**Hand-over after the customer visit: wind-up walking clay robot**

The customer makes craft toys. It moulds its own plastics and mixes its own light air-drying modelling clay in red, lime, teal and white. It wants a toy that shows the clay off: a small robot figure in that clay which walks across a table by clockwork. There are no batteries. Planned volume is 100,000 a year.

What they need:

- **Size:** it goes in a window box with room for 90 mm across, 65 mm front to back and 115 mm in height, with everything fitted.
- **Mass:** under 30 g once the clay is dry.
- **Walking:** at least 80 mm straight ahead on one full winding, on a smooth level table, without falling over. It should stroll, so no faster than 20 mm/s. The feet must visibly leave the table, by 2 mm or more.
- **Winding:** by a child's finger and thumb, at a knob on the robot's right side. The knob must stand a 50 N pull straight out and a winding torque of 20 N mm. Children will keep turning after it is full, and will turn it the wrong way. Neither may break it.
- **Surroundings:** indoors, on tables with crumbs of clay about. The clay goes on moist and must not get into the works.
- **Look:** a friendly figure with a head, face, two antennae, two arms with claw hands, a chest panel and a glossy badge. The face and arms do not move.

It stands alone and mates with nothing else. They do not expect to repair it. How the pieces are made, and who makes them, is open.

---

**What the walk asks for**

The toy may weigh 30 g, so its weight is 0.3 N. Each foot has to lift by 2 mm, and I want some margin, so I take a crank throw of 1.8 mm. Two feet half a turn apart then part by 3.6 mm in height. Each foot in turn carries the body 3.6 mm forward, which gains 7.2 mm a turn. Raising the body takes at most 0.3 N × 1.8 mm = 0.54 N mm at the crank. For 80 mm I need 12 turns if nothing slips, and more in practice.

**Keeping the feet level**

The simplest leg hangs on one crank and slides on a fixed pin below. With the pin 12.4 mm under the crank, the leg tilts by atan(1.8/12.4) = 8 degrees each way. On a foot 32 mm long the toe or heel then dips by 2.3 mm just as the feet change over, and rocks into the table. So each leg rides on two cranks that turn in step, 12.4 mm apart, and the foot stays level. The upper eye is round. The lower one is a slot 0.7 mm longer than it is wide, so errors in spacing do not lock the legs.

Each crank is a straight 1.5 mm steel shaft with an eccentric pressed on each end. Flats on opposite sides set the two eccentrics half a turn apart.

The next question is how the toy stands on one foot. The legs start 7.25 mm from the middle. A plain foot would end about 6 mm short of the weight line, and the toy would fall inward at every step. A body that rocks sideways over each foot would need its own timing. I give each sole two prongs that reach 4.4 mm past the middle. The prongs of the two feet circle round each other at 3.6 mm. Each prong is 1.7 mm wide, so they pass clear.

A loaded leg also cocks a little in its play, by about 1.1 degrees on my estimate. The sole is 0.5 mm thicker at the prong tips than at the outer edge, which cancels it.

**The spring**

A spiral of 0.1 × 3.5 mm hard strip, about 540 mm long, lies in a pocket 14 mm across on a 5.5 mm arbor. Wound tight at 1,360 MPa it gives 1,360 × 3.5 × 0.1² / 6 = 7.9 N mm. Over six turns the torque falls to about 3.5 N mm. A 33-tooth main gear drives an 11-tooth pinion on each crank, so the two cranks share 1.2 N mm at the weakest, less friction, against the 0.54 needed. Six turns of the spring turn the cranks 18 times, which gives 130 mm.

A fixed outer end would let a child tear the spring. Instead the tail is a curl in one of four notches, and it should slip to the next at about 9.6 N mm. The inner hook catches on the step of a snail-shaped arbor. Turned the wrong way, the hook rides up the ramp.

The arbor's hub carries two springy pawls inside a ring of twelve teeth in the main gear. They click past during winding and drive when the knob is let go. The knob therefore turns back while the toy walks, so I keep it about 8 mm clear of the torso.

**Holding it to a stroll**

Without a brake the spring would run off in a moment. A star and anchor limit the pace by the anchor's inertia. Driven straight from the crank, the star would have nine times the torque at a ninth of the speed, and the anchor would need about 9 × 9² = 729 times the inertia. Two further 3:1 stages bring the total to 27. With the spring shaft at 45 rpm the cranks turn at 135 rpm and the star at 1,215 rpm, and the toy walks at 16.2 mm/s. An anchor about 7.4 mm wide is then enough to work with.

**Materials and making**

At 100,000 a year the plastic pieces are injection moulded. At teeth, pawls, pallets and leg eyes, acetal runs against nylon. Crank gear, crank pinion, ratchet hub, star, legs and knob are acetal. Main gear, intermediate gear, anchor and eccentrics are PA6. Case, divider, feet, core and base are ABS, which takes solvent cement and clips. The shafts are cold-headed steel, nickel plated, with the hub's seat and the gears' collars upset from the wire. Silicone grease goes on spring, bearings, teeth and legs.

Small pinions of 10 and 11 teeth would be undercut, so they are shifted out by 0.4 module and the wheels in by as much.

The gearbox is 14.2 × 23.6 × 29 mm. The right half holds the spring. A divider keeps the strip out of the train and carries three deep bearings that hold the small wheels upright while the left half goes on.

**Clay outside, clockwork inside**

A thin ABS cup, the core, covers the gearbox and clips to a base with slots for the legs. Ribs in the core stand 0.2 to 0.4 mm off the eccentrics, so none can work off its shaft. The legs are 9 mm wide and pass the core's wall by 0.45 mm at the back of their swing; the eccentrics' rims pass it by 0.3 mm. At the top of their stroke the feet stay 0.4 mm under the base. The winding shaft leaves through a 3 mm slot in the core and a 4.2 mm one in the clay.

The figure is light foam clay. Bulky shapes are pressed in moulds from weighed charges, and buttons and pupils are cut from rolled clay. Modelling each figure freehand would let the arms stray towards the knob or out of the box. Oval pegs set the pose of head, arms, hands and antennae instead, and moist clay sticks by itself.

**Assembly**

Everything in the gearbox drops in from the left: spring, divider, arbor with its shaft, main gear, star, anchor, cranks, intermediate gear, left case. A nest under the case holds the flats of both cranks the same way round. The halves are cemented at three pins. Legs, eccentrics and knob follow, with an anvil behind the shaft while the knob is pressed. Then come base, core and feet. The feet are staked on the legs, and the clay is built from the hem up. There is nothing electric. Once cemented, the gearbox is not serviceable.

**The knob's pull**

A flange on the shaft takes the pull into the hub, and the hub bears on a ring in the floor of the spring pocket. That floor is 1.7 mm of ABS. As a clamped plate 14 mm across, loaded round its hole, it sees about 1.23 × 50 / 1.7² = 21 MPa. At 1.2 mm, like the case's other walls, it would see 1.23 × 50 / 1.2² = 43 MPa, which is about where ABS yields, and a child might pull the shaft out. The extra 0.5 mm comes off the width of the spring's strip, so the gearbox grows no wider. The floor stays first on the test list.

The knob's press fit is 0.02 mm tight at its loosest. New, that holds roughly 17 MPa × 38 mm² × 0.2 = 130 N. Acetal creeps, so aged knobs need pulling too.

**Check against the brief**

- Box: met. Width is 78 mm of 90 from knob to left hand, depth about 58 mm of 65, height about 101 mm of 115 at the top of a step.
- Mass: to be weighed; I estimate 21 g dry.
- Distance: 130 mm without slip against 80; to be tested.
- Pace: 16.2 mm/s intended; the anchor sets it, so to be tested. That is at 4.4 N mm, and pace goes with the root of torque: a full spring would give 16.2 × √(7.9 / 4.4) = 21.7 mm/s, over the 20 allowed. So the anchor must first get at least a fifth more inertia.
- Straight and upright: to be tested. I expect it to drift by about half a degree a cycle. Over 80 mm that makes 5.5 degrees, about 4 mm aside; I have to ask the customer whether that is straight enough.
- Foot lift: met by the sum, and to be tested. The legs part by 3.6 mm. At the front prong tips the sole's slope takes up to 0.5, play in height about 0.25, and each leg's pitching in its play up to 0.23 / 12.4 × 16 = 0.3, so the worst toy still lifts 3.6 − 0.5 − 0.25 − 2 × 0.3 = 2.25 mm there. A throw of 1.5 mm would leave it 1.65 mm, short of the 2 mm.
- 50 N pull: to be tested; by the sum the pocket floor sees about half of what ABS yields at.
- 20 N mm at the knob: the knurled seats should hold it; to be tested on aged parts.
- Winding by a child: to be tried. Up to the slip, the 5.9 mm knob asks 9.6 / 5.9 = 1.6 N each of finger and thumb.
- Overwinding and wrong turning: the slipping tail and the ramp spare the spring; the slip torque is to be tested. So is the gear train, which the pawls drive when the knob is turned the wrong way.
- Clay kept out: to be tested. Core and base shield the gearbox, but the leg slots, the shaft's slot and the clips' windows are open.
- Look: head, face, antennae, claw hands, chest panel and badge are drawn, and none moves; the badge's gloss is still to be specified.

One more trade-off. The flatted hubs are drawn only 0.03 mm tight to spare the plastic, so a few will be slack; the flats still drive them. 
An arm comes off at a light pull, as clay does, and a small child could choke on it. So the box must carry a warning of small parts and say that the toy is not for children under three; the other small clay pieces need a pull test. The brief names no age, so the customer has yet to agree to that limit; otherwise the arms need a firmer hold.

**Still open**

The tests and the weighing named above hold up the release, the pocket floor first. So do the heavier anchor, the badge's gloss, the warning on the box and the customer's answers.

design.py (build123d, millimetres) builds the pieces and their assembly, and ends with product, the parts list, where each made piece names the folder of its shop programs. Its other words: bodies: what moves as one, the first standing still; joins: how the copies of a body hold; joints: a tree, each at 0 in the pose drawn; flexible: thin and springy; loops: pins that close a linkage; couples: gears, screws, belts and cables; followers: pushed along until they touch; springs: their two ends; order: each copy with the way it comes from, and how far; show: about six seconds of the product at work; set: formed after fitting; along: threaded on before the wire is fixed; pushed: stays until it is moved on; in_place: wound, tied or threaded where it sits; limbs: a latch, tab or flap that bends as part of its piece; yearly: how many are made in a year; spec: the ratings, loads, sizes and flows of such a product; drives: what moves each axis; balances: it walks, flies, swims or balances; tolerances: datums, sizes and fits that matter, by piece. Part 1 of 2:

FILE: design.py
"""Wind-up walking robot: a figure of light dough on a clockwork walking unit. It faces -y, and its left is +x."""

import functools
import math

from build123d import *


def step(start, length, way):
    """The point at that distance and bearing from start."""
    return start[0] + length * math.cos(math.radians(way)), start[1] + length * math.sin(math.radians(way))


def rise(length, angle):
    return length * math.tan(math.radians(angle))


# ---- Gear train. Places are (y, z); every shaft lies along x, which is the z of the pieces on it.
DRIVE_MODULE, GOVERNOR_MODULE, PRESSURE = 0.4, 0.3, 20
# Pinions are shifted out and wheels in. The contact ratio is 1.4, and stays over 1 when all the play opens the centres.
SHIFT, DEDENDUM, BACKLASH = 0.4, 1.4, 0.33  # in modules
MAIN_TEETH, CRANK_TEETH = 33, 11
WHEEL_TEETH, PINION_TEETH = 30, 10  # both stages from the upper crank to the escape wheel
# Each leg rides on the eccentrics of two cranks that turn in step, so its foot stays level and the toy gains four throws a turn.
THROW, CRANK_POSE = 1.8, -42  # the bearing of the left eccentrics as drawn, which also sets how far the feet hang below the base
CRANK_WAY, MIDDLE_WAY, ESCAPE_WAY, ANCHOR_WAY = 45, 72, 178, 187  # bearing of each axis from its neighbour
ANCHOR_SPAN, ANCHOR_SWING = 5, 16  # the star throws the anchor 8 degrees each way, and it flies on until a pallet lands
MAIN = (-2.7, 20.2)
CRANKS = UPPER_CRANK, LOWER_CRANK = [step(MAIN, DRIVE_MODULE * (MAIN_TEETH + CRANK_TEETH) / 2, side * CRANK_WAY) for side in (1, -1)]
CRANK_Y, CRANK_SPAN = UPPER_CRANK[0], UPPER_CRANK[1] - LOWER_CRANK[1]
LEFT_EYE, RIGHT_EYE = (step(UPPER_CRANK, side * THROW, CRANK_POSE) for side in (1, -1))
STAGE = GOVERNOR_MODULE * (WHEEL_TEETH + PINION_TEETH) / 2
MIDDLE = step(UPPER_CRANK, STAGE, MIDDLE_WAY)
ESCAPE = step(MIDDLE, STAGE, ESCAPE_WAY)
ANCHOR = step(ESCAPE, ANCHOR_SPAN, ANCHOR_WAY)
STAFFS = (MIDDLE, ESCAPE, ANCHOR)

# ---- Gear case: right half with the spring pocket, divider, left half with the train
WALL, SKIN = 1.2, 1  # of case and feet, and of core and divider
DRAFT, SHUT_OFF, FLOAT, LEAD_IN = 0.7, 3, 0.15, 0.3
PLAY, SLACK = 0.08, 0.15  # of a bearing of the train, and of other running fits
GRIP, CRADLE_GRIP = 0.03, 0.04  # interference of a smooth press fit, which stretches no hub by more than 2%, and of the core's cradle
KNURL_GRIP = 0.08  # over the crests of a knurl, which bite into the hub
BORE_BAND, SEAT_BAND = 0.035, 0.025  # how far a hub's bore and its steel seat may stray each way
CASE_X, CASE_Y, CASE_BOTTOM, CASE_TOP, CASE_R, CASE_EDGE_R = 7.1, 11.8, 9.6, 38.6, 5.5, 0.8
POCKET_D, POCKET_DEPTH, NOTCHES, NOTCH_UNDERCUT, NOTCH_RAMP = 14, 3.8, 4, 5, 2.4
POCKET_FLOOR = 1.7  # thicker than the other walls, as it takes a pull on the knob
INSIDE_X = CASE_X - WALL
DIVIDER_X0 = POCKET_DEPTH + POCKET_FLOOR - CASE_X
DIVIDER_X1 = DIVIDER_X0 + SKIN
POSTS = [(9.6, 22.4), (-9.7, 26.3), (-8.8, 13.2)]  # their pins locate the divider, and are cemented in the left half
POST_D, POST_CORE_D, DOWEL_D, PIN_D, PIN_GRIP, CEMENT = 3.6, 1.7, 2, 1.6, 2.6, 0.03
POST_SLOT = 0.3  # only the first post has a round hole; the others lie in slots that point at it and take up the scatter of shrinkage
CORING = (-5.6, 11.5)  # a hole in the thick corner under the spring pocket
POST_SEAT = DIVIDER_X1 + PIN_GRIP + 0.4
BOSS_D, BOSS_END = 3.6, -3.4  # the divider's bosses hold the staffs upright while the case is closed

# ---- Shafts and wheels, by their faces along x
SHAFT_D, SHAFT_END, SHAFT_PLAY = 2, -33.6, 0.1
SEAT_D, FLANGE_D, SEAT_X = 2.4, 3.2, (-1.4, 0.5)  # the hub's knurled seat on the winding shaft, and the flange that takes a pull on the knob
CRANK_D, CRANK_SHOULDER, CRANK_END, CRANK_FLAT = 1.5, 7.75, 9.7, 0.45
KEY_D, KEY_FLAT, KEY_X = 2, 0.77, (-0.2, 1.8)  # the flatted collar that carries a crank's gear
CRANK_HUB_D, CRANK_HUB_END = 3.2, 5.4
TRAIN_X0, TRAIN_X1 = DIVIDER_X1 + FLOAT, INSIDE_X - FLOAT
THRUST_D, ARBOR_END = 3.2, -5.1  # the ring that the arbor bears on
# The wheels lie in three planes, 0.6 apart: twice what the end floats of two neighbours take.
MAIN_X, CRANK_WHEEL_X, MIDDLE_WHEEL_X = (-0.1, 2), (2.6, 3.7), (4.3, 5.4)
STAR_X, ANCHOR_X, PIVOT_X = (0.2, 1.8), (-0.2, 3.7), (-3.1, 6.9)
STEM_D, PIVOT_D, SLEEVE_D = 2.2, 1.2, 3.8
STAR_TEETH, STAR_TIP, STAR_ROOT, PALLET_R = 6, 4.1, 1.6, 0.2  # tip and root before they are rounded
STAR_HUB_D = 4.2  # keeps the pallets off the escape pinion
# The teeth meet both pallets at about 45 degrees, so that neither wedges under a friction of 0.6.
ENTRY_PALLET, EXIT_PALLET = [(1.15, 2), (2.7, 1.95), (2.75, 3.7)], [(2.9, -3.7), (3, -2.25), (1.15, -2.1)]
ANCHOR_BACK = [(-1, 3.7), (-3.4, 2.2), (-3.4, -2.2), (-1, -3.7)]
RATCHET_TEETH, RATCHET_TIP, RATCHET_ROOT = 12, 4.4, 4.8
PAWL_X, PAWL_OUT, PAWL_THICK, PAWL_START, PAWL_TIP, PAWL_NOSE = (-0.3, 1.1), 4, 1, -20, 132, 20
ARBOR_D, HUB_D, RAMP = 5.5, 4.8, 100
PAWL_BEND, PAWL_SWING = (2.5, HUB_D / 2 + 0.05), 7  # the point that a pawl bends about, and how far

# ---- Mainspring, 540 long. It gives 3.5 N mm after 1.5 turns and 7.9 N mm after 7.5; at about 9.6 N mm its tail slips.
STRIP_THICK, STRIP_WIDTH = 0.1, 3.5
STRAIN = 0.0066  # of every coil when it lies tight on the arbor: 1360 MPa, from which hard strip springs back
HOOK_R, HOOK_ANGLE, HOOK_LEG, CURL_ANGLE = 0.45, 105, 0.2, 300
OPENING = 0.05  # how the free radius grows along the strip from its eye, which keeps the eye near the pocket's middle
FIRST_COIL, HALF_TURNS, SPRING_WAY = 3.3, 32, 180
EYE_COIL, LAST_COIL = (ARBOR_D + STRIP_THICK) / 2, (POCKET_D - STRIP_THICK) / 2

# ---- Legs and feet
ECCENTRIC_D, ECCENTRIC_RIM_D, RIM_X = 6.6, 7.6, 8.8
GATE_AT, GATE_WELL_D, GATE_WELL = (2.6, 0), 2, 0.6  # sinks the gate's stub under the face that runs past the core's rib
# Its end floats let a loaded leg cock by 1.1 degrees. The sole is thicker toward the prongs' tips, so the body stays upright on either foot.
CAMBER = 0.5
LEG_X, LEG_THICK, LEG_WIDTH, EYE_HEIGHT = CASE_X + FLOAT, 1.5, 9, LEFT_EYE[1] - CAMBER
SLOT_SPARE, SCOOP_R = 0.7, SHAFT_D / 2 + THROW + 0.4  # the lower eye is a slot, and the waist passes the winding shaft
TENON_WIDTH, STAKE_SEAT, STAKE_THICK, STAKE_LIP = 7, 0.9, 0.5, 0.3
TOE, HEEL, SOLE_INNER, FOOT_INNER, FOOT_OUTER, FOOT_HEIGHT = -16, 16, LEG_X - WALL, 7.2, 20, 4.3
TOE_R, WAIST_R, HEEL_R, HEEL_OUTER = 6.4, 30, 5.4, 17
SOLE, WELT, DOME_R, DOME_TAPER = 1.1, 1.2, 3, 6
PRONG_WIDTH, PRONG_REACH, REAR_PRONG = 1.7, 4.4, 4.4  # the prongs of the two feet circle round each other
WELL_Y, WELL_WALL, GUSSET = (-4.8, 6), 2, 3

# ---- Knob
KNOB_FACE, KNOB_LENGTH, KNOB_D, KNOB_NECK_D, KNOB_NECK, KNOB_BEVEL, KNOB_RIBS = -26.6, 8.8, 5.9, 4.8, 2.6, 0.35, 24

# ---- Core and base. Radii are half widths; from front to back the body is OVAL times as large.
OVAL = 1.1
CORE_R0, CORE_R1, CORE_TOP = 14.2, 13.7, CASE_TOP + SKIN
CORE_SHOULDER, NECK_R = 36.6, 12.4  # from there the core narrows to the size of the collar's plug
BASE_R, BASE_OVAL, BASE_THICK, BASE_TOP = 15.6, 1.07, 1.2, 11
# The case seats on the core's ceiling and the base on the core's rim. The room under case and barbs takes up the scatter of the three.
CASE_ROOM, BARB_ROOM = 0.3, 0.2
SUMP_X, SUMP_Y, SUMP_R, SUMP_BOTTOM = 8.4, 11.6, 1, 8.2
SPIGOT, CRADLE, CRADLE_LEAD, RIB, RIB_END = 2, 3, 0.6, 1.4, 27
UPPER_CRADLE_Y, LOWER_CRADLE_Y = (-5, 1.5), (-10.4, -3.3)
LEG_WAY_X, LEG_WAY = (LEG_X - 0.3, CRANK_END + 0.3), LEG_WIDTH + 2 * THROW + 0.7
CLIP_WIDTH, CLIP_Y, CLIP_THICK, CLIP_CATCH, CLIP_TOP, BARB = 4, 14.15, 1.15, 18, 20, 0.75  # two clips hold the base in the core
CORE_GAP, DOUGH_GAP = 3, 4.2  # the way of the winding shaft

HEM_R, HEM_TOP = 17.3, 16.8
HEM_SEAM = 1.6
BAND_R, BAND_BELLY, BAND_TOP, BAND_LEAN = 18.2, 22.5, 41.2, 5.5
COLLAR_R, COLLAR_TOP = 14.8, 47.6
# Oval pegs, by width and length, set head, antennae, arms and hands in their poses.
PEG_OVAL, PEG_DRAFT, NECK_PEG, ANTENNA_PEG, ARM_PEG = 1.3, 8, (11, 3), (4.4, 4), (4.2, 5.6)
HEAD_Y = -0.9
HEAD_ROWS = [(0, 21.4, 20, 3.6), (0.6, 25, 23.2, 4.4), (2, 27.8, 25.8, 5.6), (4.2, 28.8, 26.8, 7), (7.4, 28.5, 26.6, 7),  # height, width, depth, fullness
             (11, 27.8, 26.2, 7), (14.6, 27, 25.6, 7), (18.2, 26, 24.9, 7), (21.6, 24.9, 24.1, 7), (24.3, 23.5, 23.1, 7),
             (25.9, 20.8, 20.6, 6.2), (26.7, 16.2, 16, 5), (27.1, 10.8, 10.6, 3.8)]
INLAY, INLAY_DRAFT = 3.5, 9  # eyes and mouth are sunk into the head, as foam moulds no thinner
EYE_D, EYE_X, EYE_Y, EYE_Z, EYE_LEAN, PUPIL_D = 7.5, 4.9, -14.8, 67, 6, 3.5
MOUTH_WIDTH, MOUTH_HEIGHT, MOUTH_Y, MOUTH_Z, MOUTH_LEAN = 14, 6.9, -15.7, 57.2, 3
TEETH_ACROSS, TOOTH_PROUD = 5, 1
PANEL_WIDTH, PANEL_HEIGHT, PANEL_Z, PANEL_R, PANEL_PROUD, PANEL_EDGE_R = 15.2, 11.8, 33.6, 18, 1.6, 0.7
PANEL_DEPTH = 7.6  # its window goes through the band, as foam moulds no thinner than 3
BUTTON_D, BUTTON_TURN, BUTTON_UP, RED_BUTTON_D, RED_BUTTON_UP, DOT_D = 4.6, 9, 2.7, 5.5, -2.3, 3
BUTTON_THICK, BUTTON_SUNK, DOT_THICK = 1, 0.3, 0.5
BADGE_WIDTH, BADGE_HEIGHT, BADGE_Z, BADGE_DOME, BADGE_RIM = 10.6, 6.2, 24.2, 0.9, 1.1
PAD_X, PAD_LENGTH, PAD_HEIGHT, PAD_Z = 20.4, 11.8, 12, 34
PAD_SEAT = 17  # a flat with a ledge in the band
SHOULDER = (22.1, 0, 34.6)
ARM_D, ARM_R, ARM_SWEEP, ARM_COILS, COIL_R, ARM_END_D = 7.5, 22, 66, 9, 1.6, 6.8
LEFT_ARM, RIGHT_ARM = (-10, 32, -150), (229, 21, 24)  # heading, dip and roll at the shoulder
LEFT_HAND, RIGHT_HAND = (-75, 6, 0), (-74, -1, 90)  # the same at the wrist
CUFF_D, CUFF_THICK, CUFF_AT = 9.4, 4.6, 4
FINGER_D, CLAW_R, CLAW_AT, FINGER_LENGTH = 4.7, 3.8, 10.2, 0.8
ANTENNA_X, ANTENNA_Z, ANTENNA_TILT = 6.5, 74.4, 6
RINGS, RING_PITCH, RING_R = (10.2, 8.8, 7.9), 2.65, 1.55
STALK_D, STALK_R, STALK_SWEEP, BALL_D = 4.6, 26, 33, 7.4

UP = (Align.CENTER, Align.CENTER, Align.MIN)


# ======== Features that several pieces share


def drafted(sketch, z0, z1, draft=DRAFT):
    """A sketch that lies at z0, extruded to z1 and narrowing on the way."""
    with BuildPart() as blank:
        extrude(sketch, abs(z1 - z0), dir=(0, 0, 1), taper=draft)
        if z1 < z0:
            mirror(about=Plane.XY, mode=Mode.REPLACE)
    return Pos(0, 0, z0) * blank.part


def rod(d, z0, z1, at=(0, 0), draft=0, tip=0):
    """A round bar of size d at z0 that narrows toward z1, with a chamfer there."""
    r, way = d / 2 - rise(abs(z1 - z0), draft), math.copysign(1, z1 - z0)
    end = [(r, z1 - way * tip), (r - tip, z1)] if tip else [(r, z1)]
    with BuildPart() as bar:
        with BuildSketch(Plane.XZ):
            with BuildLine():
                Polyline((0, z0), (d / 2, z0), *end, (0, z1), close=True)
            make_face()
        revolve()
    return Pos(*at) * bar.part


def bore(d, mouth, end, at=(0, 0), lead=LEAD_IN):
    """The room of a hole with a lead-in at its mouth."""
    way = math.copysign(1, end - mouth)
    with BuildPart() as room:
        with BuildSketch(Plane.XZ):
            with BuildLine():
                Polyline((0, mouth), (d / 2 + lead, mouth), (d / 2, mouth + way * lead), (d / 2, end), (0, end), close=True)
            make_face()
        revolve()
    return Pos(*at) * room.part


def slab(x0, x1, y0, y1, z0, z1, draft=DRAFT):
    """A rib or window that narrows from z0 to z1."""
    with BuildSketch() as plan:
        with Locations(((x0 + x1) / 2, (y0 + y1) / 2)):
            Rectangle(abs(x1 - x0), abs(y1 - y0))
    return drafted(plan.sketch, z0, z1, draft)


def turned(outline, oval=1):
    """A solid of revolution from corners (r, z, fillet), stretched along y."""
    with BuildPart() as body:
        with BuildSketch(Plane.XZ) as section:
            with BuildLine():
                Polyline([corner[:2] for corner in outline], close=True)
            make_face()
            for r, z, radius in outline:
                if radius:
                    fillet(section.vertices().sort_by_distance((r, z, 0))[0], radius)
        revolve()
        if oval != 1:
            scale(by=(1, oval, 1), about=(0, 0, 0))
    return body.part


def teeth(module, count, z0, z1, turn=0):
    """An involute wheel or pinion between z0 and z1, with a tooth at the angle turn. The backlash comes off the wheel."""
    shift, thinner = (SHIFT, 0) if count < 17 else (-SHIFT, BACKLASH)
    pitch = module * count / 2
    base = pitch * math.cos(math.radians(PRESSURE))
    tip, root = pitch + module * (1 + shift), pitch - module * (DEDENDUM - shift)
    thick = module * (math.pi / 2 + 2 * rise(shift, PRESSURE) - thinner)
    involute = lambda r: math.tan(a := math.acos(min(base / r, 1))) - a
    flank = lambda r, k, side: step((0, 0), r, turn + 360 * k / count + side * math.degrees(thick / 2 / pitch + involute(pitch) - involute(r)))
    radii = [base, (base + tip) / 2, tip]
    with BuildPart() as wheel:
        with BuildSketch(Plane.XY.offset(z0)):
            with BuildLine():
                for k in range(count):
                    ThreePointArc([flank(r, k, -1) for r in radii])
                    Line(flank(tip, k, -1), flank(tip, k, 1))
                    ThreePointArc([flank(r, k, 1) for r in radii[::-1]])
                    Polyline(flank(base, k, 1), flank(root, k, 1), flank(root, k + 1, -1), flank(base, k + 1, -1))
            make_face()
        extrude(amount=z1 - z0)
    return wheel.part


def flatted(d, flat, z0, z1):
    """A round bar, or the room of a hole, with a flat at that distance on its -x side."""
    with BuildPart() as bar:
        add(rod(d, z0, z1))
        split(bisect_by=Plane.YZ.offset(-flat))
    return bar.part


def meshed(turn, count, way, other):
    """The angle of a tooth of the gear that meshes, at the bearing way, with a gear whose tooth is at turn."""
    return (way + 180 + 180 / other - (turn - way) * count / other) % (360 / other)


# ======== Gear case


def case_outline(inset=0):
    with BuildSketch() as plan:
        with Locations((0, (CASE_BOTTOM + CASE_TOP) / 2)):
            RectangleRounded(2 * (CASE_Y - inset), CASE_TOP - CASE_BOTTOM - 2 * inset, CASE_R - inset)
    return plan.sketch


def case_room(islands):
    """What is hollow inside the wall, round the posts and the islands (place, diameter)."""
    with BuildSketch() as plan:
        add(case_outline(WALL + 0.6))
        for at, d in [*((post, POST_D) for post in POSTS), *islands]:
            with Locations(at):
                Circle(d / 2 + 0.6, mode=Mode.SUBTRACT)
        add([face for face in plan.faces() if face.area > 2], mode=Mode.REPLACE)
        offset(amount=0.6)
    return plan.sketch


def post_hole(post, d, mouth, end, lead=LEAD_IN):
    """The room for the pin of that post, with a lead-in at its mouth."""
    if post == POSTS[0]:
        return bore(d, mouth, end, post, lead)
    way = math.degrees(math.atan2(POSTS[0][1] - post[1], POSTS[0][0] - post[0]))
    with BuildPart() as room:
        for grown, top, taper in ((0, end, 0), (2 * lead, mouth + lead, 45)):
            with BuildSketch(mode=Mode.PRIVATE) as plan:
                with Locations(post):
                    SlotOverall(d + grown + POST_SLOT, d + grown, rotation=way)
            add(drafted(plan.sketch, mouth, top, taper))
    return room.part


def spring_pocket():
    """The curl at the spring's tail lies in one of the notches. When the spring is tight it is drawn out, and clicks into the next."""
    curl, reach = HOOK_R + STRIP_THICK / 2, LAST_COIL + 2 * HOOK_R + STRIP_THICK
    flank = lambda r: (r, curl + 0.02 + rise(r - LAST_COIL - HOOK_R, NOTCH_UNDERCUT))
    with BuildSketch() as pocket:
        with Locations(MAIN):
            Circle(POCKET_D / 2 + 0.05)
            with PolarLocations(0, NOTCHES):
                Polygon(flank(reach), flank(LAST_COIL - curl), (LAST_COIL - curl, -NOTCH_RAMP), (reach, -curl), align=None)
    return pocket.sketch


def make_right_case():
    floor = POCKET_FLOOR - CASE_X
    notches = [(step(MAIN, POCKET_D / 2, 360 * k / NOTCHES), POST_D + 0.4) for k in range(NOTCHES)]
    with BuildPart() as case:
        add(drafted(case_outline(), DIVIDER_X0, -CASE_X))
        fillet(case.edges().group_by(Axis.Z)[0], CASE_EDGE_R)
        add(drafted(case_room([(MAIN, POCKET_D + 2 * SKIN), *notches, *((at, POST_D) for at in CRANKS)]), DIVIDER_X0, floor), mode=Mode.SUBTRACT)
        add(drafted(spring_pocket(), DIVIDER_X0, floor, 0.6), mode=Mode.SUBTRACT)
        for post in POSTS:
            add(rod(DOWEL_D, DIVIDER_X0, DIVIDER_X1, post, tip=0.15))
            add(rod(PIN_D, DIVIDER_X1, DIVIDER_X1 + PIN_GRIP, post, tip=LEAD_IN))
        for at in (*POSTS, CORING):
            add(rod(POST_CORE_D, -CASE_X, DIVIDER_X0 - WALL, at, DRAFT), mode=Mode.SUBTRACT)
        add(rod(THRUST_D, floor, ARBOR_END - FLOAT, MAIN, SHUT_OFF))
        add(bore(SHAFT_D + SHAFT_PLAY, ARBOR_END - FLOAT, -CASE_X, MAIN, lead=0.2), mode=Mode.SUBTRACT)
        for at in CRANKS:
            add(bore(CRANK_D + PLAY, DIVIDER_X0, -CASE_X, at), mode=Mode.SUBTRACT)
    return case.part


def make_divider():
    """Pressed on the shoulders of the case's pins."""
    with BuildPart() as plate:
        extrude(Pos(0, 0, DIVIDER_X0) * case_outline(), SKIN)
        for at in STAFFS:
            add(rod(BOSS_D, DIVIDER_X0, BOSS_END, at, DRAFT))
            add(bore(PIVOT_D + PLAY, DIVIDER_X1, BOSS_END, at), mode=Mode.SUBTRACT)
        for post in POSTS:
            add(post_hole(post, DOWEL_D - GRIP, DIVIDER_X0, DIVIDER_X1, lead=0.15), mode=Mode.SUBTRACT)
        for at, d in [(MAIN, ARBOR_D), *((at, CRANK_D) for at in CRANKS)]:
            add(bore(d + 2 * SLACK, DIVIDER_X1, DIVIDER_X0, at), mode=Mode.SUBTRACT)
    return plate.part


def make_left_case():
    """The cone at each bearing catches a pivot that stands 0.55 off; in the divider's bosses the staffs lean by 0.3 at most."""
    floor = INSIDE_X
    with BuildPart() as case:
        add(drafted(case_outline(), DIVIDER_X1, CASE_X))
        fillet(case.edges().group_by(Axis.Z)[-1], CASE_EDGE_R)
        add(drafted(case_room([]), DIVIDER_X1, floor), mode=Mode.SUBTRACT)
        for post in POSTS:
            add(post_hole(post, PIN_D + CEMENT, DIVIDER_X1, POST_SEAT), mode=Mode.SUBTRACT)
            add(rod(POST_CORE_D, CASE_X, POST_SEAT, post, DRAFT), mode=Mode.SUBTRACT)
        for at, d in [(MAIN, SHAFT_D + SHAFT_PLAY), *((at, CRANK_D + PLAY) for at in CRANKS), *((at, PIVOT_D + PLAY) for at in STAFFS)]:
            add(bore(d, floor, CASE_X, at), mode=Mode.SUBTRACT)
    return case.part


# ======== Spring motor


def spring_arcs():
    """The strip's centre line after its inner leg, as (angle, radius, radius when free); a negative angle bends outward."""
    ends = [EYE_COIL, EYE_COIL, *(FIRST_COIL + (LAST_COIL - FIRST_COIL) * k / HALF_TURNS for k in range(HALF_TURNS + 1))]
    arcs, length = [(HOOK_ANGLE, HOOK_R, HOOK_R)], 0
    for start, end in zip(ends, ends[1:]):
        radius, wound = (start + end) / 2, math.sqrt(EYE_COIL ** 2 + length * STRIP_THICK / math.pi)
        arcs.append((180, radius, min(EYE_COIL + OPENING * length, 1 / (1 / wound - 2 * STRAIN / STRIP_THICK))))
        length += math.pi * radius
    return arcs + 2 * [(-CURL_ANGLE / 2, HOOK_R, HOOK_R)]


def hook_point(radius, back):
    """A point along the spring's inner hook: at that radius from the middle of its bend, and so far back along its leg."""
    return step(step((EYE_COIL - HOOK_R, 0), radius, -HOOK_ANGLE), -back, 90 - HOOK_ANGLE)


def make_mainspring():
    with BuildPart() as spring:
        with BuildSketch():
            with BuildLine():
                ends = []
                for side in (-STRIP_THICK / 2, STRIP_THICK / 2):
                    edge = Line(hook_point(HOOK_R - side, HOOK_LEG), hook_point(HOOK_R - side, 0))
                    start = edge @ 0
                    for angle, radius, _ in spring_arcs():
                        edge = JernArc(edge @ 1, edge % 1, radius - math.copysign(1, angle) * side, angle)
                    ends.append((start, edge @ 1))
                for a, b in zip(*ends):
                    Line(a, b)
            make_face()
        extrude(amount=STRIP_WIDTH / 2, both=True)
    return spring.part


def arbor():
    """A snail: its step takes the spring's hook within the first turn of the knob, and turned the wrong way the hook rides up its ramp.
    The cone on its end opens the spring's eye, which may stand at any angle."""
    r, lip, polar = ARBOR_D / 2, HOOK_R - STRIP_THICK / 2, functools.partial(step, (0, 0))
    root = hook_point(lip, HOOK_LEG + STRIP_THICK)
    with BuildSketch() as snail:
        with BuildLine():
            CenterArc((0, 0), r, 0, 360 - RAMP)
            ThreePointArc(polar(r, -RAMP), polar((r + math.hypot(*root)) / 2 - 0.1, -RAMP / 2), root)
            Line(root, hook_point(lip, 0))
            CenterArc((r - lip, 0), lip, -HOOK_ANGLE, HOOK_ANGLE)
        make_face()
    with BuildPart() as barrel:
        add(drafted(snail.sketch, DIVIDER_X0, ARBOR_END, 0.5))
        add(rod(ARBOR_D + 1, DIVIDER_X0, ARBOR_END, tip=(ARBOR_D + 1 - THRUST_D) / 2), mode=Mode.INTERSECT)
        add(rod(ARBOR_D + SLACK, PAWL_X[0], DIVIDER_X0, draft=DRAFT))
    return barrel.part


def make_ratchet_hub():
    """The spring's arbor, and two springy pawls that drive the main gear and click past it in winding.
    Only its full round part is pressed on the shaft; under the snail the bore is free."""
    inner, polar = PAWL_OUT - PAWL_THICK, functools.partial(step, (0, 0))
    with BuildSketch() as pawl:
        with BuildLine():
            CenterArc((0, 0), PAWL_OUT, PAWL_START, PAWL_TIP - PAWL_NOSE - PAWL_START)
            Polyline(polar(PAWL_OUT, PAWL_TIP - PAWL_NOSE), polar(RATCHET_ROOT - 0.1, PAWL_TIP - 5), polar(RATCHET_ROOT - 0.03, PAWL_TIP), polar(inner, PAWL_TIP))
            CenterArc((0, 0), inner, PAWL_START, PAWL_TIP - PAWL_START)
            Line(polar(inner, PAWL_START), polar(PAWL_OUT, PAWL_START))
        make_face()
        spoke = [(PAWL_OUT, 0), (PAWL_OUT, 20), (HUB_D / 2, 30), (HUB_D / 2, -10)]
        Polygon([polar(r - 0.2, PAWL_START + turn) for r, turn in spoke], align=None)
    with BuildPart() as hub:
        add(arbor())
        with BuildSketch(Plane.XY.offset(PAWL_X[0])):
            Circle(HUB_D / 2)
            with PolarLocations(0, 2):
                add(pawl.sketch)
        extrude(amount=PAWL_X[1] - PAWL_X[0])
        add(rod(FLANGE_D + SLACK, PAWL_X[1], SEAT_X[1]), mode=Mode.SUBTRACT)
        add(bore(SEAT_D - KNURL_GRIP, SEAT_X[1], DIVIDER_X0, lead=0.15), mode=Mode.SUBTRACT)
        add(rod(SHAFT_D + SLACK, DIVIDER_X0, ARBOR_END), mode=Mode.SUBTRACT)
        mirror(about=Plane.XZ, mode=Mode.REPLACE)  # the knob winds clockwise
    return hub.part


def make_main_gear():
    """Runs free on the winding shaft and drives both cranks; a ring of ratchet teeth lies inside its rim."""
    pitch = 360 / RATCHET_TEETH
    with BuildPart() as gear:
        add(teeth(DRIVE_MODULE, MAIN_TEETH, *MAIN_X, meshed(CRANK_POSE, CRANK_TEETH, CRANK_WAY + 180, MAIN_TEETH) - SPRING_WAY))
        with BuildSketch(Plane.XY.offset(MAIN_X[0])):
            with BuildLine():
                Polyline([step((0, 0), r, -PAWL_TIP - 0.3 - k * pitch) for k in range(RATCHET_TEETH) for r in (RATCHET_ROOT, RATCHET_TIP)], close=True)
            make_face()
        extrude(amount=PAWL_X[1] + FLOAT - MAIN_X[0], mode=Mode.SUBTRACT)
        add(rod(SLEEVE_D, MAIN_X[1], TRAIN_X1, draft=DRAFT))
        add(bore(SHAFT_D + PLAY, PAWL_X[1] + FLOAT, TRAIN_X1), mode=Mode.SUBTRACT)
    return gear.part


def wire_profile(d, z0, z1, tip, upset):
    """The corners (r, z) of a shaft with pointed ends, and those of the part that is upset on it."""
    r = d / 2
    return [(0, z0), (r - tip, z0), (r, z0 + tip), (r, upset[0][1]), *upset, (r, upset[-1][1]), (r, z1 - tip), (r - tip, z1), (0, z1)]


WINDING_PROFILE = wire_profile(SHAFT_D, SHAFT_END, CASE_X, LEAD_IN, [
    (SEAT_D / 2 - 0.1, SEAT_X[0]), (SEAT_D / 2, SEAT_X[0] + 0.2), (SEAT_D / 2, SEAT_X[1]), (FLANGE_D / 2, SEAT_X[1]), (FLANGE_D / 2, PAWL_X[1])])


def make_winding_shaft():
    """Knurled under the knob and the ratchet hub."""
    return turned([(*corner, 0) for corner in WINDING_PROFILE])


def make_knob():
    with BuildSketch() as ribs:
        Circle(KNOB_D / 2)
        with PolarLocations(KNOB_D / 2 + 0.08, KNOB_RIBS):
            Circle(0.25, mode=Mode.SUBTRACT)
    with BuildPart() as knob:
        add(drafted(ribs.sketch, KNOB_NECK, KNOB_LENGTH))
        add(turned([(0, KNOB_NECK, 0), (KNOB_D / 2 + 0.1, KNOB_NECK, 0), (KNOB_D / 2 + 0.1, KNOB_LENGTH, 1.1), (0, KNOB_LENGTH, 0)]), mode=Mode.INTERSECT)
        add(rod(KNOB_NECK_D + 2 * KNOB_BEVEL, KNOB_NECK, KNOB_NECK - KNOB_BEVEL, draft=45))
        add(rod(KNOB_NECK_D, KNOB_NECK - KNOB_BEVEL, 0, draft=DRAFT, tip=0.2))
        add(bore(SHAFT_D - KNURL_GRIP, 0, KNOB_FACE - SHAFT_END), mode=Mode.SUBTRACT)
    return knob.part


# ======== Train and escapement

MIDDLE_TURN = meshed(CRANK_POSE, WHEEL_TEETH, MIDDLE_WAY, PINION_TEETH)
ESCAPE_TURN = meshed(MIDDLE_TURN, WHEEL_TEETH, ESCAPE_WAY, PINION_TEETH)
CRANK_PROFILE = wire_profile(CRANK_D, -CRANK_END, CRANK_END, 0.4, [(KEY_D / 2, KEY_X[0]), (KEY_D / 2, KEY_X[1] - 0.15), (KEY_D / 2 - 0.15, KEY_X[1])])
CRANK_FLATS = [(-CRANK_FLAT, CRANK_SHOULDER, CRANK_END), (-KEY_FLAT, *KEY_X), (CRANK_FLAT, -CRANK_END, -CRANK_SHOULDER)]  # x, from, to


def make_crank_shaft():
    """The flats on its ends face opposite ways, and set the eccentrics half a turn apart; the one on its collar clocks the gear."""
    with BuildPart() as shaft:
        add(turned([(*corner, 0) for corner in CRANK_PROFILE]))
        for x, z0, z1 in CRANK_FLATS:
            add(slab(x, math.copysign(KEY_D, x), -KEY_D, KEY_D, z0, z1, 0), mode=Mode.SUBTRACT)
    return shaft.part


def keyed(body):
    """That body with a crank's pinion on it. It is pressed on the flatted collar of the shaft until it seats on the collar's end."""
    with BuildPart() as gear:
        add(body)
        add(teeth(DRIVE_MODULE, CRANK_TEETH, KEY_X[0], CRANK_WHEEL_X[0]))
        add(flatted(KEY_D - GRIP, KEY_FLAT, *KEY_X), mode=Mode.SUBTRACT)
        add(bore(KEY_D - GRIP, KEY_X[0], KEY_X[0] + LEAD_IN, lead=0.15), mode=Mode.SUBTRACT)
        add(rod(CRANK_D + 0.02, KEY_X[1], TRAIN_X1), mode=Mode.SUBTRACT)
    return gear.part


def make_crank_pinion():
    """Of the lower crank; its hub keeps it in mesh until the eccentrics are on."""
    return keyed(rod(CRANK_HUB_D, CRANK_WHEEL_X[0], CRANK_HUB_END, draft=DRAFT))


def make_crank_gear():
    """The upper crank's pinion, with the wheel that drives the escapement."""
    return keyed(teeth(GOVERNOR_MODULE, WHEEL_TEETH, *CRANK_WHEEL_X))


def staff(z0, z1):
    """The stems on both sides of a wheel that lies between z0 and z1, with a pivot on each."""
    with BuildPart() as stems:
        add(rod(STEM_D, z0, TRAIN_X0, draft=DRAFT))
        add(rod(PIVOT_D, TRAIN_X0, PIVOT_X[0], tip=0.25))
        add(rod(STEM_D, z1, TRAIN_X1, draft=DRAFT))
        add(rod(PIVOT_D, TRAIN_X1, PIVOT_X[1], tip=0.2))
    return stems.part


def make_middle_gear():
    with BuildPart() as gear:
        add(teeth(GOVERNOR_MODULE, PINION_TEETH, MAIN_X[1], MIDDLE_WHEEL_X[0]))
        add(teeth(GOVERNOR_MODULE, WHEEL_TEETH, *MIDDLE_WHEEL_X))
        add(staff(MAIN_X[1], MIDDLE_WHEEL_X[1]))
    return gear.part


def make_escape_wheel():
    end = MIDDLE_WHEEL_X[1] + FLOAT
    with BuildPart() as wheel:
        with BuildSketch(Plane.XY.offset(STAR_X[0])) as star:
            Polygon([step((0, 0), STAR_ROOT if k % 2 else STAR_TIP, ANCHOR_WAY + 180 * k / STAR_TEETH) for k in range(2 * STAR_TEETH)], align=None)
            fillet(star.vertices(), PALLET_R)
            Circle(STAR_HUB_D / 2)
        extrude(amount=STAR_X[1] - STAR_X[0])
        add(teeth(GOVERNOR_MODULE, PINION_TEETH, STAR_X[1], end, ESCAPE_TURN))
        add(staff(STAR_X[0], end))
    return wheel.part


def make_anchor():
    """The star throws its two pallets out in turn; its inertia sets the pace."""
    with BuildPart() as anchor:
        with BuildSketch(Plane.XY.offset(ANCHOR_X[0])) as plate:
            Polygon([*ENTRY_PALLET, *ANCHOR_BACK, *EXIT_PALLET], align=None)
            fillet(plate.vertices(), PALLET_R)
        extrude(amount=ANCHOR_X[1] - ANCHOR_X[0])
        add(staff(*ANCHOR_X))
    return anchor.part


# ======== Legs and feet


def gate_well():
    return rod(GATE_WELL_D, CRANK_END, CRANK_END - GATE_WELL, GATE_AT, draft=10)


def make_eccentric():
    """Turns in an eye of the leg, and its rim keeps the leg on. It is pressed on the shaft's flat as far as the shoulder."""
    with BuildPart() as cam:
        add(rod(ECCENTRIC_D, RIM_X, LEG_X, (THROW, 0), tip=0.2))
        add(rod(ECCENTRIC_RIM_D, RIM_X, CRANK_END, (THROW, 0), tip=0.2))
        add(flatted(CRANK_D - GRIP, CRANK_FLAT, CRANK_SHOULDER, CRANK_END), mode=Mode.SUBTRACT)
        add(bore(CRANK_D + GRIP, LEG_X, CRANK_SHOULDER, lead=0.15), mode=Mode.SUBTRACT)
        add(gate_well(), mode=Mode.SUBTRACT)
    return cam.part


def leg_blank(tenon_end):
    """A leg as moulded, with its tenon down to that height over the sole. Its origin is the middle of the upper eye."""
    ankle, eye = FOOT_HEIGHT - EYE_HEIGHT, ECCENTRIC_D + SLACK
    with BuildPart() as leg:
        with BuildSketch():
            Circle(LEG_WIDTH / 2)
            Rectangle(LEG_WIDTH, -ankle, align=(Align.CENTER, Align.MAX))
            with Locations((0, ankle)):
                Rectangle(TENON_WIDTH, FOOT_HEIGHT - tenon_end, align=(Align.CENTER, Align.MAX))
            Circle(eye / 2, mode=Mode.SUBTRACT)
            with Locations((0, -CRANK_SPAN)):
                SlotOverall(eye + SLOT_SPARE, eye, rotation=90, mode=Mode.SUBTRACT)
            with Locations([(side * (CRANK_Y - MAIN[0]), -CRANK_SPAN / 2) for side in (1, -1)]):
                Circle(SCOOP_R, mode=Mode.SUBTRACT)
        extrude(amount=LEG_THICK)
    return leg.part


def make_leg():
    """Its tenon is pressed through the foot and staked hot under it."""
    with BuildPart() as leg:
        add(leg_blank(STAKE_SEAT))
        with Locations((0, STAKE_SEAT - STAKE_THICK / 2 - EYE_HEIGHT, LEG_THICK / 2)):
            Box(TENON_WIDTH + 2 * STAKE_LIP, STAKE_THICK, LEG_THICK + 2 * STAKE_LIP)
    return leg.part


def sole_outline(inset):
    """The plan of a left foot from the prongs' tips outward: round at toe and heel, with a waist between."""
    front, rear = Vector(FOOT_OUTER - TOE_R, TOE + TOE_R), Vector(HEEL_OUTER - HEEL_R, HEEL - HEEL_R)
    a, b, c = TOE_R + WAIST_R, HEEL_R + WAIST_R, (rear - front).length
    way = math.degrees(math.atan2((rear - front).Y, (rear - front).X) - math.acos((a * a + c * c - b * b) / (2 * a * c)))
    hollow = math.degrees(math.acos((a * a + b * b - c * c) / (2 * a * b)))
    with BuildSketch() as plan:
        with BuildLine():
            Polyline((rear.X, HEEL - inset), (-PRONG_REACH, HEEL - inset), (-PRONG_REACH, TOE + inset), (front.X, TOE + inset))
            tip = CenterArc(front, TOE_R - inset, -90, 90 + way)
            waist = JernArc(tip @ 1, tip % 1, WAIST_R + inset, -hollow)
            JernArc(waist @ 1, waist % 1, HEEL_R - inset, 90 - way + hollow)
        make_face()
    return plan.sketch


INSTEP = Plane((FOOT_INNER, 0, SOLE), z_dir=(1, 0, -rise(1, SHUT_OFF)))  # the open inner side of a foot
TREAD = Plane((FOOT_OUTER, 0, 0), x_dir=(FOOT_OUTER + PRONG_REACH, 0, CAMBER), z_dir=(-CAMBER, 0, FOOT_OUTER + PRONG_REACH))


def dome(inset):
    with BuildPart() as shell:
        extrude(sole_outline(WELT + inset), FOOT_HEIGHT - inset, taper=DOME_TAPER)
        fillet(shell.edges().group_by(Axis.Z)[-1].filter_by_position(Axis.X, 0, FOOT_OUTER), DOME_R - inset)
    return shell.part


def foot_hollow():
    """The rooms in toe cap and heel cap, which widen toward the inner side."""
    with BuildPart() as rooms:
        for end, well in zip((TOE, HEEL), WELL_Y):
            side = math.copysign(1, end)
            with BuildPart(mode=Mode.PRIVATE) as room:
                with BuildSketch(Plane.YZ.offset(FOOT_INNER)):
                    with Locations(((end + well + side * WALL) / 2, FOOT_HEIGHT / 2)):
                        Rectangle(abs(end - well) - WALL, FOOT_HEIGHT - 2 * SOLE)
                extrude(amount=FOOT_OUTER, taper=DRAFT)
                add(dome(SKIN).rotate(Axis((FOOT_INNER, end, 0), (0, 0, 1)), -side * DRAFT), mode=Mode.INTERSECT)
            add(room.part)
    return rooms.part


def make_left_foot():
    """Its origin lies midway between the legs, level with the sole's outer edge."""
    socket = LEG_X + LEG_THICK + WALL
    with BuildPart() as shoe:
        add(dome(0))
        split(bisect_by=INSTEP)
        with BuildSketch(mode=Mode.PRIVATE) as plan:
            add(sole_outline(0))
            for front, rear in ((TOE + PRONG_WIDTH, REAR_PRONG), (REAR_PRONG + PRONG_WIDTH, HEEL + 1)):
                with Locations((SOLE_INNER, front)):
                    Rectangle(FOOT_OUTER, rear - front, align=(Align.MAX, Align.MIN), mode=Mode.SUBTRACT)
            fillet(plan.vertices().group_by(Axis.X)[0], 0.8)
        with BuildPart() as welt:
            extrude(Pos(0, 0, -SOLE) * plan.sketch, 2 * SOLE)
            inner = lambda edge: abs(edge.center().X - SOLE_INNER) > 0.01
            fillet(welt.edges().group_by(Axis.Z)[-1].filter_by(inner), 0.7)
            split(bisect_by=TREAD)
        add(foot_hollow(), mode=Mode.SUBTRACT)
        with BuildSketch(mode=Mode.PRIVATE) as well:
            add(sole_outline(WELT + WELL_WALL))
            with Locations((socket, WELL_Y[0])):
                Rectangle(FOOT_OUTER, WELL_Y[1] - WELL_Y[0], align=(Align.MIN, Align.MIN), mode=Mode.INTERSECT)
        add(drafted(well.sketch, FOOT_HEIGHT, SOLE, 1), mode=Mode.SUBTRACT)
        add(slab(SOLE_INNER, LEG_X + LEG_THICK, -LEG_WIDTH / 2, LEG_WIDTH / 2, 0, FOOT_HEIGHT))
        with BuildSketch(Plane.XZ):
            Polygon((socket, SOLE), (socket + GUSSET, SOLE), (socket, FOOT_HEIGHT), align=None)
        extrude(amount=SKIN / 2, both=True)
        with Locations((LEG_X + LEG_THICK / 2, 0, 0)):
            Box(LEG_THICK - GRIP, TENON_WIDTH - GRIP, FOOT_HEIGHT, align=UP, mode=Mode.SUBTRACT)
            Box(LEG_THICK + 2 * STAKE_LIP + PLAY, TENON_WIDTH + 2 * STAKE_LIP + PLAY, 2 * STAKE_SEAT, mode=Mode.SUBTRACT)
        mouth = shoe.edges().group_by(Axis.Z)[-1].filter_by_position(Axis.X, LEG_X, LEG_X + LEG_THICK)
        chamfer(mouth.filter_by_position(Axis.Y, -TENON_WIDTH / 2, TENON_WIDTH / 2), LEAD_IN)
    return shoe.part


def make_right_foot():
    with BuildPart() as shoe:
        add(make_left_foot())
        mirror(about=Plane.YZ, mode=Mode.REPLACE)
    return shoe.part


# ======== Core and base


def core_r(z):
    return CORE_R0 + (CORE_R1 - CORE_R0) * (z - BASE_TOP) / (CORE_TOP - BASE_TOP)


def core_wall(inset=0):
    """The corners of the core's wall from its rim up, so far inside its outer face."""
    return [(CORE_R0 - inset, BASE_TOP, 0), (core_r(CORE_SHOULDER) - inset, CORE_SHOULDER - inset / 4, 0), (NECK_R - 0.65 * inset, CORE_TOP - inset, 0)]


def core_body(inset=0):
    return turned([(0, BASE_TOP, 0), *core_wall(inset), (0, CORE_TOP - inset, 0)], OVAL)


def shaft_way(width, bottom):
    """A slot in the right side from bottom up round the winding shaft."""
    y, z = MAIN
    with BuildPart() as slot:
        with BuildSketch(Plane.YZ.offset(-CRANK_END)):
            with BuildLine():
                left, right = step(MAIN, width / 2, 180 - SHUT_OFF), step(MAIN, width / 2, SHUT_OFF)
                foot_half = width / 2 + rise(z - bottom, SHUT_OFF)
                ThreePointArc(left, (y, z + width / 2), right)
                Polyline(right, (y + foot_half, bottom), (y - foot_half, bottom), left)
            make_face()
        extrude(amount=SHAFT_END)
    return slot.part


def cradle(x, y0, y1, z0, z1):
    """A rib that stands at z0 with its inner face at x, and leads the gear case in at z1."""
    with BuildPart() as rib:
        add(slab(x, x + math.copysign(RIB, x), y0, y1, z0, z1))
        chamfer(rib.edges().sort_by_distance((x, (y0 + y1) / 2, z1))[0], CRADLE_LEAD)
    return rib.part


def core_room():
    """The hollow of the core, less the ribs: at the sides they keep the eccentrics on their shafts, at front and back they guide the gear case."""
    with BuildPart() as room:
        add(core_body(SKIN))
        for side in (-1, 1):
            add(slab(side * (CRANK_END + FLOAT), side * BASE_R, CRANK_Y - RIB / 2, CRANK_Y + RIB / 2, CORE_TOP, BASE_TOP + 1, 0.5), mode=Mode.SUBTRACT)
            with BuildPart(mode=Mode.SUBTRACT) as rib:
                add(slab(-RIB / 2, RIB / 2, side * CASE_Y, side * BASE_R, CASE_TOP, RIB_END, 0.5))
                chamfer(rib.edges().sort_by_distance((0, side * CASE_Y, RIB_END))[0], CRADLE_LEAD)
    return room.part


def clip_window(side):
    """Where the barb of a clip looks through the core's wall."""
    with BuildPart() as window:
        with Locations((0, side * CORE_R0 * OVAL, CLIP_CATCH - BARB_ROOM)):
            Box(CLIP_WIDTH + 0.8, 4 * SKIN, CLIP_TOP - CLIP_CATCH + 0.6, align=UP)
    return window.part


def make_core():
    """The cup that the dough is modelled on; the cradle under its ceiling grips the top of the gear case."""
    with BuildPart() as core:
        add(core_body())
        add(core_room(), mode=Mode.SUBTRACT)
        for side in (-1, 1):
            add(cradle(side * (CASE_X - CRADLE_GRIP), *UPPER_CRADLE_Y, CASE_TOP, CASE_TOP - CRADLE))
            add(clip_window(side), mode=Mode.SUBTRACT)
        add(shaft_way(CORE_GAP, BASE_TOP - 1), mode=Mode.SUBTRACT)
    return core.part


def clip_face(z):
    """The outer face of a clip's arm, which leans out."""
    return CLIP_Y - rise(CLIP_CATCH - z, SHUT_OFF)


def clip_way():
    """The opening under the rear clip's barb."""
    bottom = BASE_TOP - BASE_THICK
    return slab(-CLIP_WIDTH / 2 - 0.5, CLIP_WIDTH / 2 + 0.5, clip_face(bottom), CLIP_Y + BARB + 0.6, bottom, CLIP_CATCH, SHUT_OFF)


def clip():
    """The rear one."""
    with BuildPart() as hook:
        with BuildSketch(Plane.YZ):
            Polygon((clip_face(BASE_TOP) - RIB, BASE_TOP), (clip_face(BASE_TOP), BASE_TOP), (CLIP_Y, CLIP_CATCH), (CLIP_Y + BARB, CLIP_CATCH),
                    (CLIP_Y + BARB, CLIP_CATCH + 0.4), (CLIP_Y - 0.1, CLIP_TOP), (CLIP_Y - CLIP_THICK + 0.1, CLIP_TOP), align=None)
        extrude(amount=CLIP_WIDTH, both=True)
        add(slab(-CLIP_WIDTH / 2, CLIP_WIDTH / 2, CASE_Y, BASE_R, BASE_TOP, CLIP_TOP), mode=Mode.INTERSECT)
    return hook.part


def sump(x, y, radius, top, bottom):
    with BuildSketch() as plan:
        RectangleRounded(2 * x, 2 * y, radius)
    return drafted(plan.sketch, top, bottom)


def make_base():
    """Clips into the core. The foot of the gear case lies in its sump, and the legs pass through its slots."""
    bottom, seat = BASE_TOP - BASE_THICK, CORE_R0 - SKIN - PLAY
    top, cheek = BASE_TOP + SPIGOT, CASE_X + PLAY
    with BuildPart() as base:
        edge = seat - CORE_R0 + core_r(top)
        add(turned([(seat - WALL, BASE_TOP, 0), (seat, BASE_TOP, 0), (edge, top, 0.4), (seat - WALL + 0.04, top, 0)], OVAL))
        add(slab(-BASE_R, BASE_R, CRANK_Y - RIB / 2, 2 * BASE_R, top, bottom), mode=Mode.SUBTRACT)
        add(slab(-cheek - RIB / 2, cheek + RIB / 2, -2 * BASE_R, 0, top, bottom), mode=Mode.SUBTRACT)
        add(turned([(0, bottom, 0), (BASE_R, bottom, 0.8), (BASE_R, BASE_TOP, 0), (0, BASE_TOP, 0)], BASE_OVAL))
        add(sump(SUMP_X, SUMP_Y, SUMP_R, bottom, SUMP_BOTTOM))
        add(sump(cheek, SUMP_Y - WALL, 0.4, BASE_TOP, CASE_BOTTOM - CASE_ROOM), mode=Mode.SUBTRACT)
        for side, turn in ((1, 0), (-1, 180)):
            add(cradle(side * cheek, *LOWER_CRADLE_Y, BASE_TOP, BASE_TOP + CRADLE))
            add(slab(side * (cheek + RIB / 2), side * (seat - WALL), LOWER_CRADLE_Y[1] - RIB - 0.2, LOWER_CRADLE_Y[1] - 0.2, BASE_TOP, top - 0.2))
            add(slab(*(side * x for x in LEG_WAY_X), CRANK_Y - LEG_WAY / 2, CRANK_Y + LEG_WAY / 2, SUMP_BOTTOM, BASE_TOP, 0), mode=Mode.SUBTRACT)
            add(Rot(0, 0, turn) * clip_way(), mode=Mode.SUBTRACT)
            add(Rot(0, 0, turn) * clip())
    return base.part


# ======== Dough figure


def band_r(z):
    return BAND_R - rise(z - BAND_BELLY, BAND_LEAN)


def cone(radius):
    """The oval cone that the upper part of the band (band_r) or of the core (core_r) lies on."""
    return turned([(0, BAND_BELLY, 0), (radius(BAND_BELLY), BAND_BELLY, 0), (radius(COLLAR_TOP), COLLAR_TOP, 0), (0, COLLAR_TOP, 0)], OVAL)


def peg(width, length):
    """An oval peg that points down from the origin."""
    return turned([(0, 0, 0), (0, -length, 0), (width / 2 - rise(length, PEG_DRAFT), -length, 0.4), (width / 2, 0, 0)], PEG_OVAL)


def facing(y, z, lean):
    """A place on the front that leans back, with its z pointing out."""
    return Pos(0, y, z) * Rot(90 - lean, 0, 0)


def aimed(heading, dip, roll):
    return Rot(0, 0, heading) * Rot(0, dip, 0) * Rot(roll, 0, 0)


EYES = [facing(EYE_Y, EYE_Z, EYE_LEAN) * Pos(side * EYE_X, 0) for side in (1, -1)]
MOUTH = facing(MOUTH_Y, MOUTH_Z, MOUTH_LEAN)

PANEL = facing(-OVAL * band_r(PANEL_Z), PANEL_Z, OVAL * BAND_LEAN) * Pos(0, 0, PANEL_PROUD)
BADGE = facing(-OVAL * band_r(BADGE_Z), BADGE_Z, OVAL * BAND_LEAN)
BUTTONS = [Pos(0, BUTTON_UP, -PANEL_R) * Rot(0, side * BUTTON_TURN, 0) * Pos(0, 0, PANEL_R - BUTTON_SUNK) for side in (1, -1)]
RED_BUTTON = Pos(0, RED_BUTTON_UP, -BUTTON_SUNK)
ANTENNAE = [Pos(side * ANTENNA_X, HEAD_Y, ANTENNA_Z) * Rot(0, side * ANTENNA_TILT, 0) for side in (1, -1)]
COIL_TOP = 2 * RING_R + (len(RINGS) - 1) * RING_PITCH
ARMS = [Pos(side * SHOULDER[0], *SHOULDER[1:]) * aimed(*aim) for side, aim in ((1, LEFT_ARM), (-1, RIGHT_ARM))]
WRIST = step((0, ARM_R), ARM_R, ARM_SWEEP - 90)
HANDS = [Pos((arm * Pos(*WRIST)).position) * aimed(*aim) for arm, aim in zip(ARMS, (LEFT_HAND, RIGHT_HAND))]
NECK = Pos(0, HEAD_Y, COLLAR_TOP)
PADS = [Rot(0, 0, turn) for turn in (0, 180)]
PAD_FLAT = Plane((PAD_SEAT, 0, PAD_Z), z_dir=(1, 0, rise(1, DRAFT)))
INTO_PAD, INTO_HAND = Pos(SHOULDER) * Rot(0, 90, 0), Rot(0, -90, 0)  # where an arm's pegs lie in these


def hem_seam():
    return slab(-CRANK_END, SHAFT_END, MAIN[0] - HEM_SEAM / 2, MAIN[0] + HEM_SEAM / 2, BASE_TOP, HEM_TOP, SHUT_OFF)


def make_hem():
    """A split ring round the foot of the core; its gap lies under the winding shaft."""
    with BuildPart() as hem:
        add(turned([(CORE_R0, BASE_TOP, 0), (HEM_R + 0.1, BASE_TOP, 1.3), (HEM_R - 0.3, HEM_TOP, 0), (core_r(HEM_TOP), HEM_TOP, 0)], OVAL))
        add(hem_seam(), mode=Mode.SUBTRACT)
    return hem.part


def band_body():
    knee = HEM_TOP + 2.6
    return turned([(core_r(HEM_TOP), HEM_TOP, 0), (HEM_R - 0.3, HEM_TOP, 0), (band_r(knee), knee, 5), (band_r(BAND_TOP), BAND_TOP, 1.6),
                   (NECK_R - 0.1, BAND_TOP, 0), *core_wall()[:0:-1]], OVAL)


def badge_seat():
    r = BADGE_WIDTH / 2
    return turned([(0, -BADGE_RIM, 0), (r - 0.3, -BADGE_RIM, 0), (r, 0, 0), (r + 0.3, BADGE_RIM, 0), (0, BADGE_RIM, 0)], BADGE_HEIGHT / BADGE_WIDTH)


def make_band():
    with BuildPart() as band:
        add(band_body())
        add(shaft_way(DOUGH_GAP, HEM_TOP - 1), mode=Mode.SUBTRACT)
        add(PANEL * panel_blank(), mode=Mode.SUBTRACT)
        add(BADGE * badge_seat(), mode=Mode.SUBTRACT)
        with BuildPart(mode=Mode.PRIVATE) as seat:
            add(pad_blank())
            split(bisect_by=PAD_FLAT)
        for place in PADS:
            add(place * seat.part, mode=Mode.SUBTRACT)
    return band.part


def make_collar():
    with BuildPart() as collar:
        for y, z, r, oval in ((0, BAND_TOP, COLLAR_R, OVAL), (HEAD_Y, COLLAR_TOP, COLLAR_R - 0.5, 1.02)):
            with BuildSketch(Plane((0, y, z))):
                Ellipse(r * oval, r, rotation=90)
        loft(ruled=True)
        fillet(collar.edges().sort_by(Axis.Z)[-1], 1.6)
        add(turned([(0, CORE_TOP, 0), (NECK_R - 0.2, CORE_TOP, 0), (NECK_R - 0.1, BAND_TOP, 0), (0, BAND_TOP, 0)], OVAL))
        add(NECK * peg(*NECK_PEG), mode=Mode.SUBTRACT)
    return collar.part


def squircle(width, depth, fullness):
    """Points round a square with full sides and soft corners."""
    ways = [step((0, 0), 1, 90 + 7.5 * k) for k in range(48)]
    reach = [(abs(x) ** fullness + abs(y) ** fullness) ** (-1 / fullness) for x, y in ways]
    return [(x * r * width / 2, y * r * depth / 2) for (x, y), r in zip(ways, reach)]


def make_head():
    with BuildPart() as head:
        for up, *outline in HEAD_ROWS:
            with BuildSketch(Plane((0, HEAD_Y, COLLAR_TOP + up))):
                with BuildLine():
                    Spline(squircle(*outline), periodic=True)
                make_face()
        loft()
        add(NECK * peg(*NECK_PEG))
        for place in EYES:
            add(place * eye_blank(), mode=Mode.SUBTRACT)
        add(MOUTH * gum(), mode=Mode.SUBTRACT)
        for place in ANTENNAE:
            add(place * antenna_base(), mode=Mode.SUBTRACT)
    return head.part


def eye_blank():
    r = EYE_D / 2 + rise(1.2, INLAY_DRAFT)
    return turned([(0, -INLAY, 0), (r - rise(INLAY, INLAY_DRAFT), -INLAY, 0), (r, 0, 1), (0, 0, 0)])


def make_eye():
    with BuildPart() as eye:
        add(eye_blank())
        add(rod(PUPIL_D, 0, -BUTTON_SUNK), mode=Mode.SUBTRACT)
    return eye.part


def disc(d, thick):
    with BuildPart() as flat:
        Cylinder(d / 2, thick, align=UP)
        fillet(flat.edges().sort_by(Axis.Z)[-1], 0.3)
    return flat.part


def make_pupil():
    return disc(PUPIL_D, DOT_THICK)


def gum():
    with BuildSketch() as plan:
        RectangleRounded(MOUTH_WIDTH, MOUTH_HEIGHT, 1)
    return drafted(plan.sketch, -TOOTH_PROUD, -INLAY, INLAY_DRAFT)


def make_mouth():
    """Scored into two rows of teeth."""
    lap = 0.4
    across, high = (MOUTH_WIDTH - lap - 0.1) / TEETH_ACROSS, (MOUTH_HEIGHT - lap - 0.1) / 2
    with BuildPart() as tooth:
        with BuildSketch(Plane.XY.offset(-TOOTH_PROUD)):
            RectangleRounded(across + lap, high + lap, 1)
        extrude(amount=TOOTH_PROUD)
        fillet(tooth.edges().group_by(Axis.Z)[-1], 0.9)
    with BuildPart() as mouth:
        add(gum())
        with GridLocations(across, high, TEETH_ACROSS, 2):
            add(tooth.part)
    return mouth.part


def panel_curve(depth=0):
    """All that lies deeper than depth under the panel's curved front."""
    with BuildPart() as roll:
        with Locations((0, 0, -PANEL_R)):
            Cylinder(PANEL_R - depth, 4 * PANEL_HEIGHT, rotation=(90, 0, 0))
    return roll.part


def panel_blank():
    """Bevelled behind its upper edge, which leaves the band thick above it."""
    with BuildSketch() as plan:
        RectangleRounded(PANEL_WIDTH, PANEL_HEIGHT, 1.6)
    with BuildPart() as blank:
        add(drafted(plan.sketch, 0.1, -PANEL_DEPTH, INLAY_DRAFT))
        with Locations((0, PANEL_HEIGHT / 2, -PANEL_R)):
            Cone(PANEL_R - PANEL_PROUD, 0, PANEL_R - PANEL_PROUD, rotation=(90, 0, 0), align=UP, mode=Mode.SUBTRACT)
    return blank.part


def make_panel():
    """It lies on the core, in a window of the band."""
    with BuildPart() as panel:
        add(panel_blank())
        add(panel_curve(), mode=Mode.INTERSECT)
        fillet(panel.faces().sort_by(Axis.Z)[-1].edges(), PANEL_EDGE_R)
        add(PANEL.inverse() * cone(core_r), mode=Mode.SUBTRACT)
        for place in BUTTONS:
            add(place * rod(BUTTON_D, 0, BUTTON_THICK), mode=Mode.SUBTRACT)
        add(RED_BUTTON * rod(RED_BUTTON_D, 0, BUTTON_THICK), mode=Mode.SUBTRACT)
    return panel.part


def make_teal_button():
    return disc(BUTTON_D, BUTTON_THICK)


def make_red_button():
    return disc(RED_BUTTON_D, BUTTON_THICK)


def make_dot():
    return disc(DOT_D, DOT_THICK)


def make_badge():
    r = BADGE_WIDTH / 2
    with BuildPart() as badge:
        with BuildSketch(Plane.XZ):
            with BuildLine():
                Polyline((0, BADGE_DOME), (0, -BADGE_RIM), (r - 0.3, -BADGE_RIM), (r, 0))
                EllipticalCenterArc((0, 0), r, BADGE_DOME, start_angle=0, arc_size=90)
            make_face()
        revolve()
        scale(by=(1, BADGE_HEIGHT / BADGE_WIDTH, 1), about=(0, 0, 0))
    return badge.part


def pad_blank():
    with BuildPart() as block:
        with BuildSketch(Plane.YZ.offset(CORE_R0)):
            with Locations((0, PAD_Z)):
                RectangleRounded(PAD_LENGTH, PAD_HEIGHT, 1.6)
        extrude(amount=PAD_X - CORE_R0, taper=3)
        fillet(block.edges().group_by(Axis.X)[-1], 1)
    return block.part


def pad_bed():
    """The side of the band that a pad lies on."""
    with BuildPart() as bed:
        add(cone(band_r))
        split(bisect_by=PAD_FLAT, keep=Keep.BOTTOM)
    return bed.part


def make_shoulder_pad():
    """The left one; the root of the arm is pressed into it."""
    with BuildPart() as pad:
        add(pad_blank())
        add(pad_bed(), mode=Mode.SUBTRACT)
        with Locations(SHOULDER):
            Sphere(ARM_END_D / 2, mode=Mode.SUBTRACT)
        add(INTO_PAD * peg(ARM_PEG[0], PAD_X - CORE_R0 + 1), mode=Mode.SUBTRACT)
    return pad.part


def arm_pegs(k):
    """The places of the two pegs on the left (0) or right (1) arm."""
    return [ARMS[k].inverse() * place for place in (PADS[k] * INTO_PAD, HANDS[k] * INTO_HAND)]
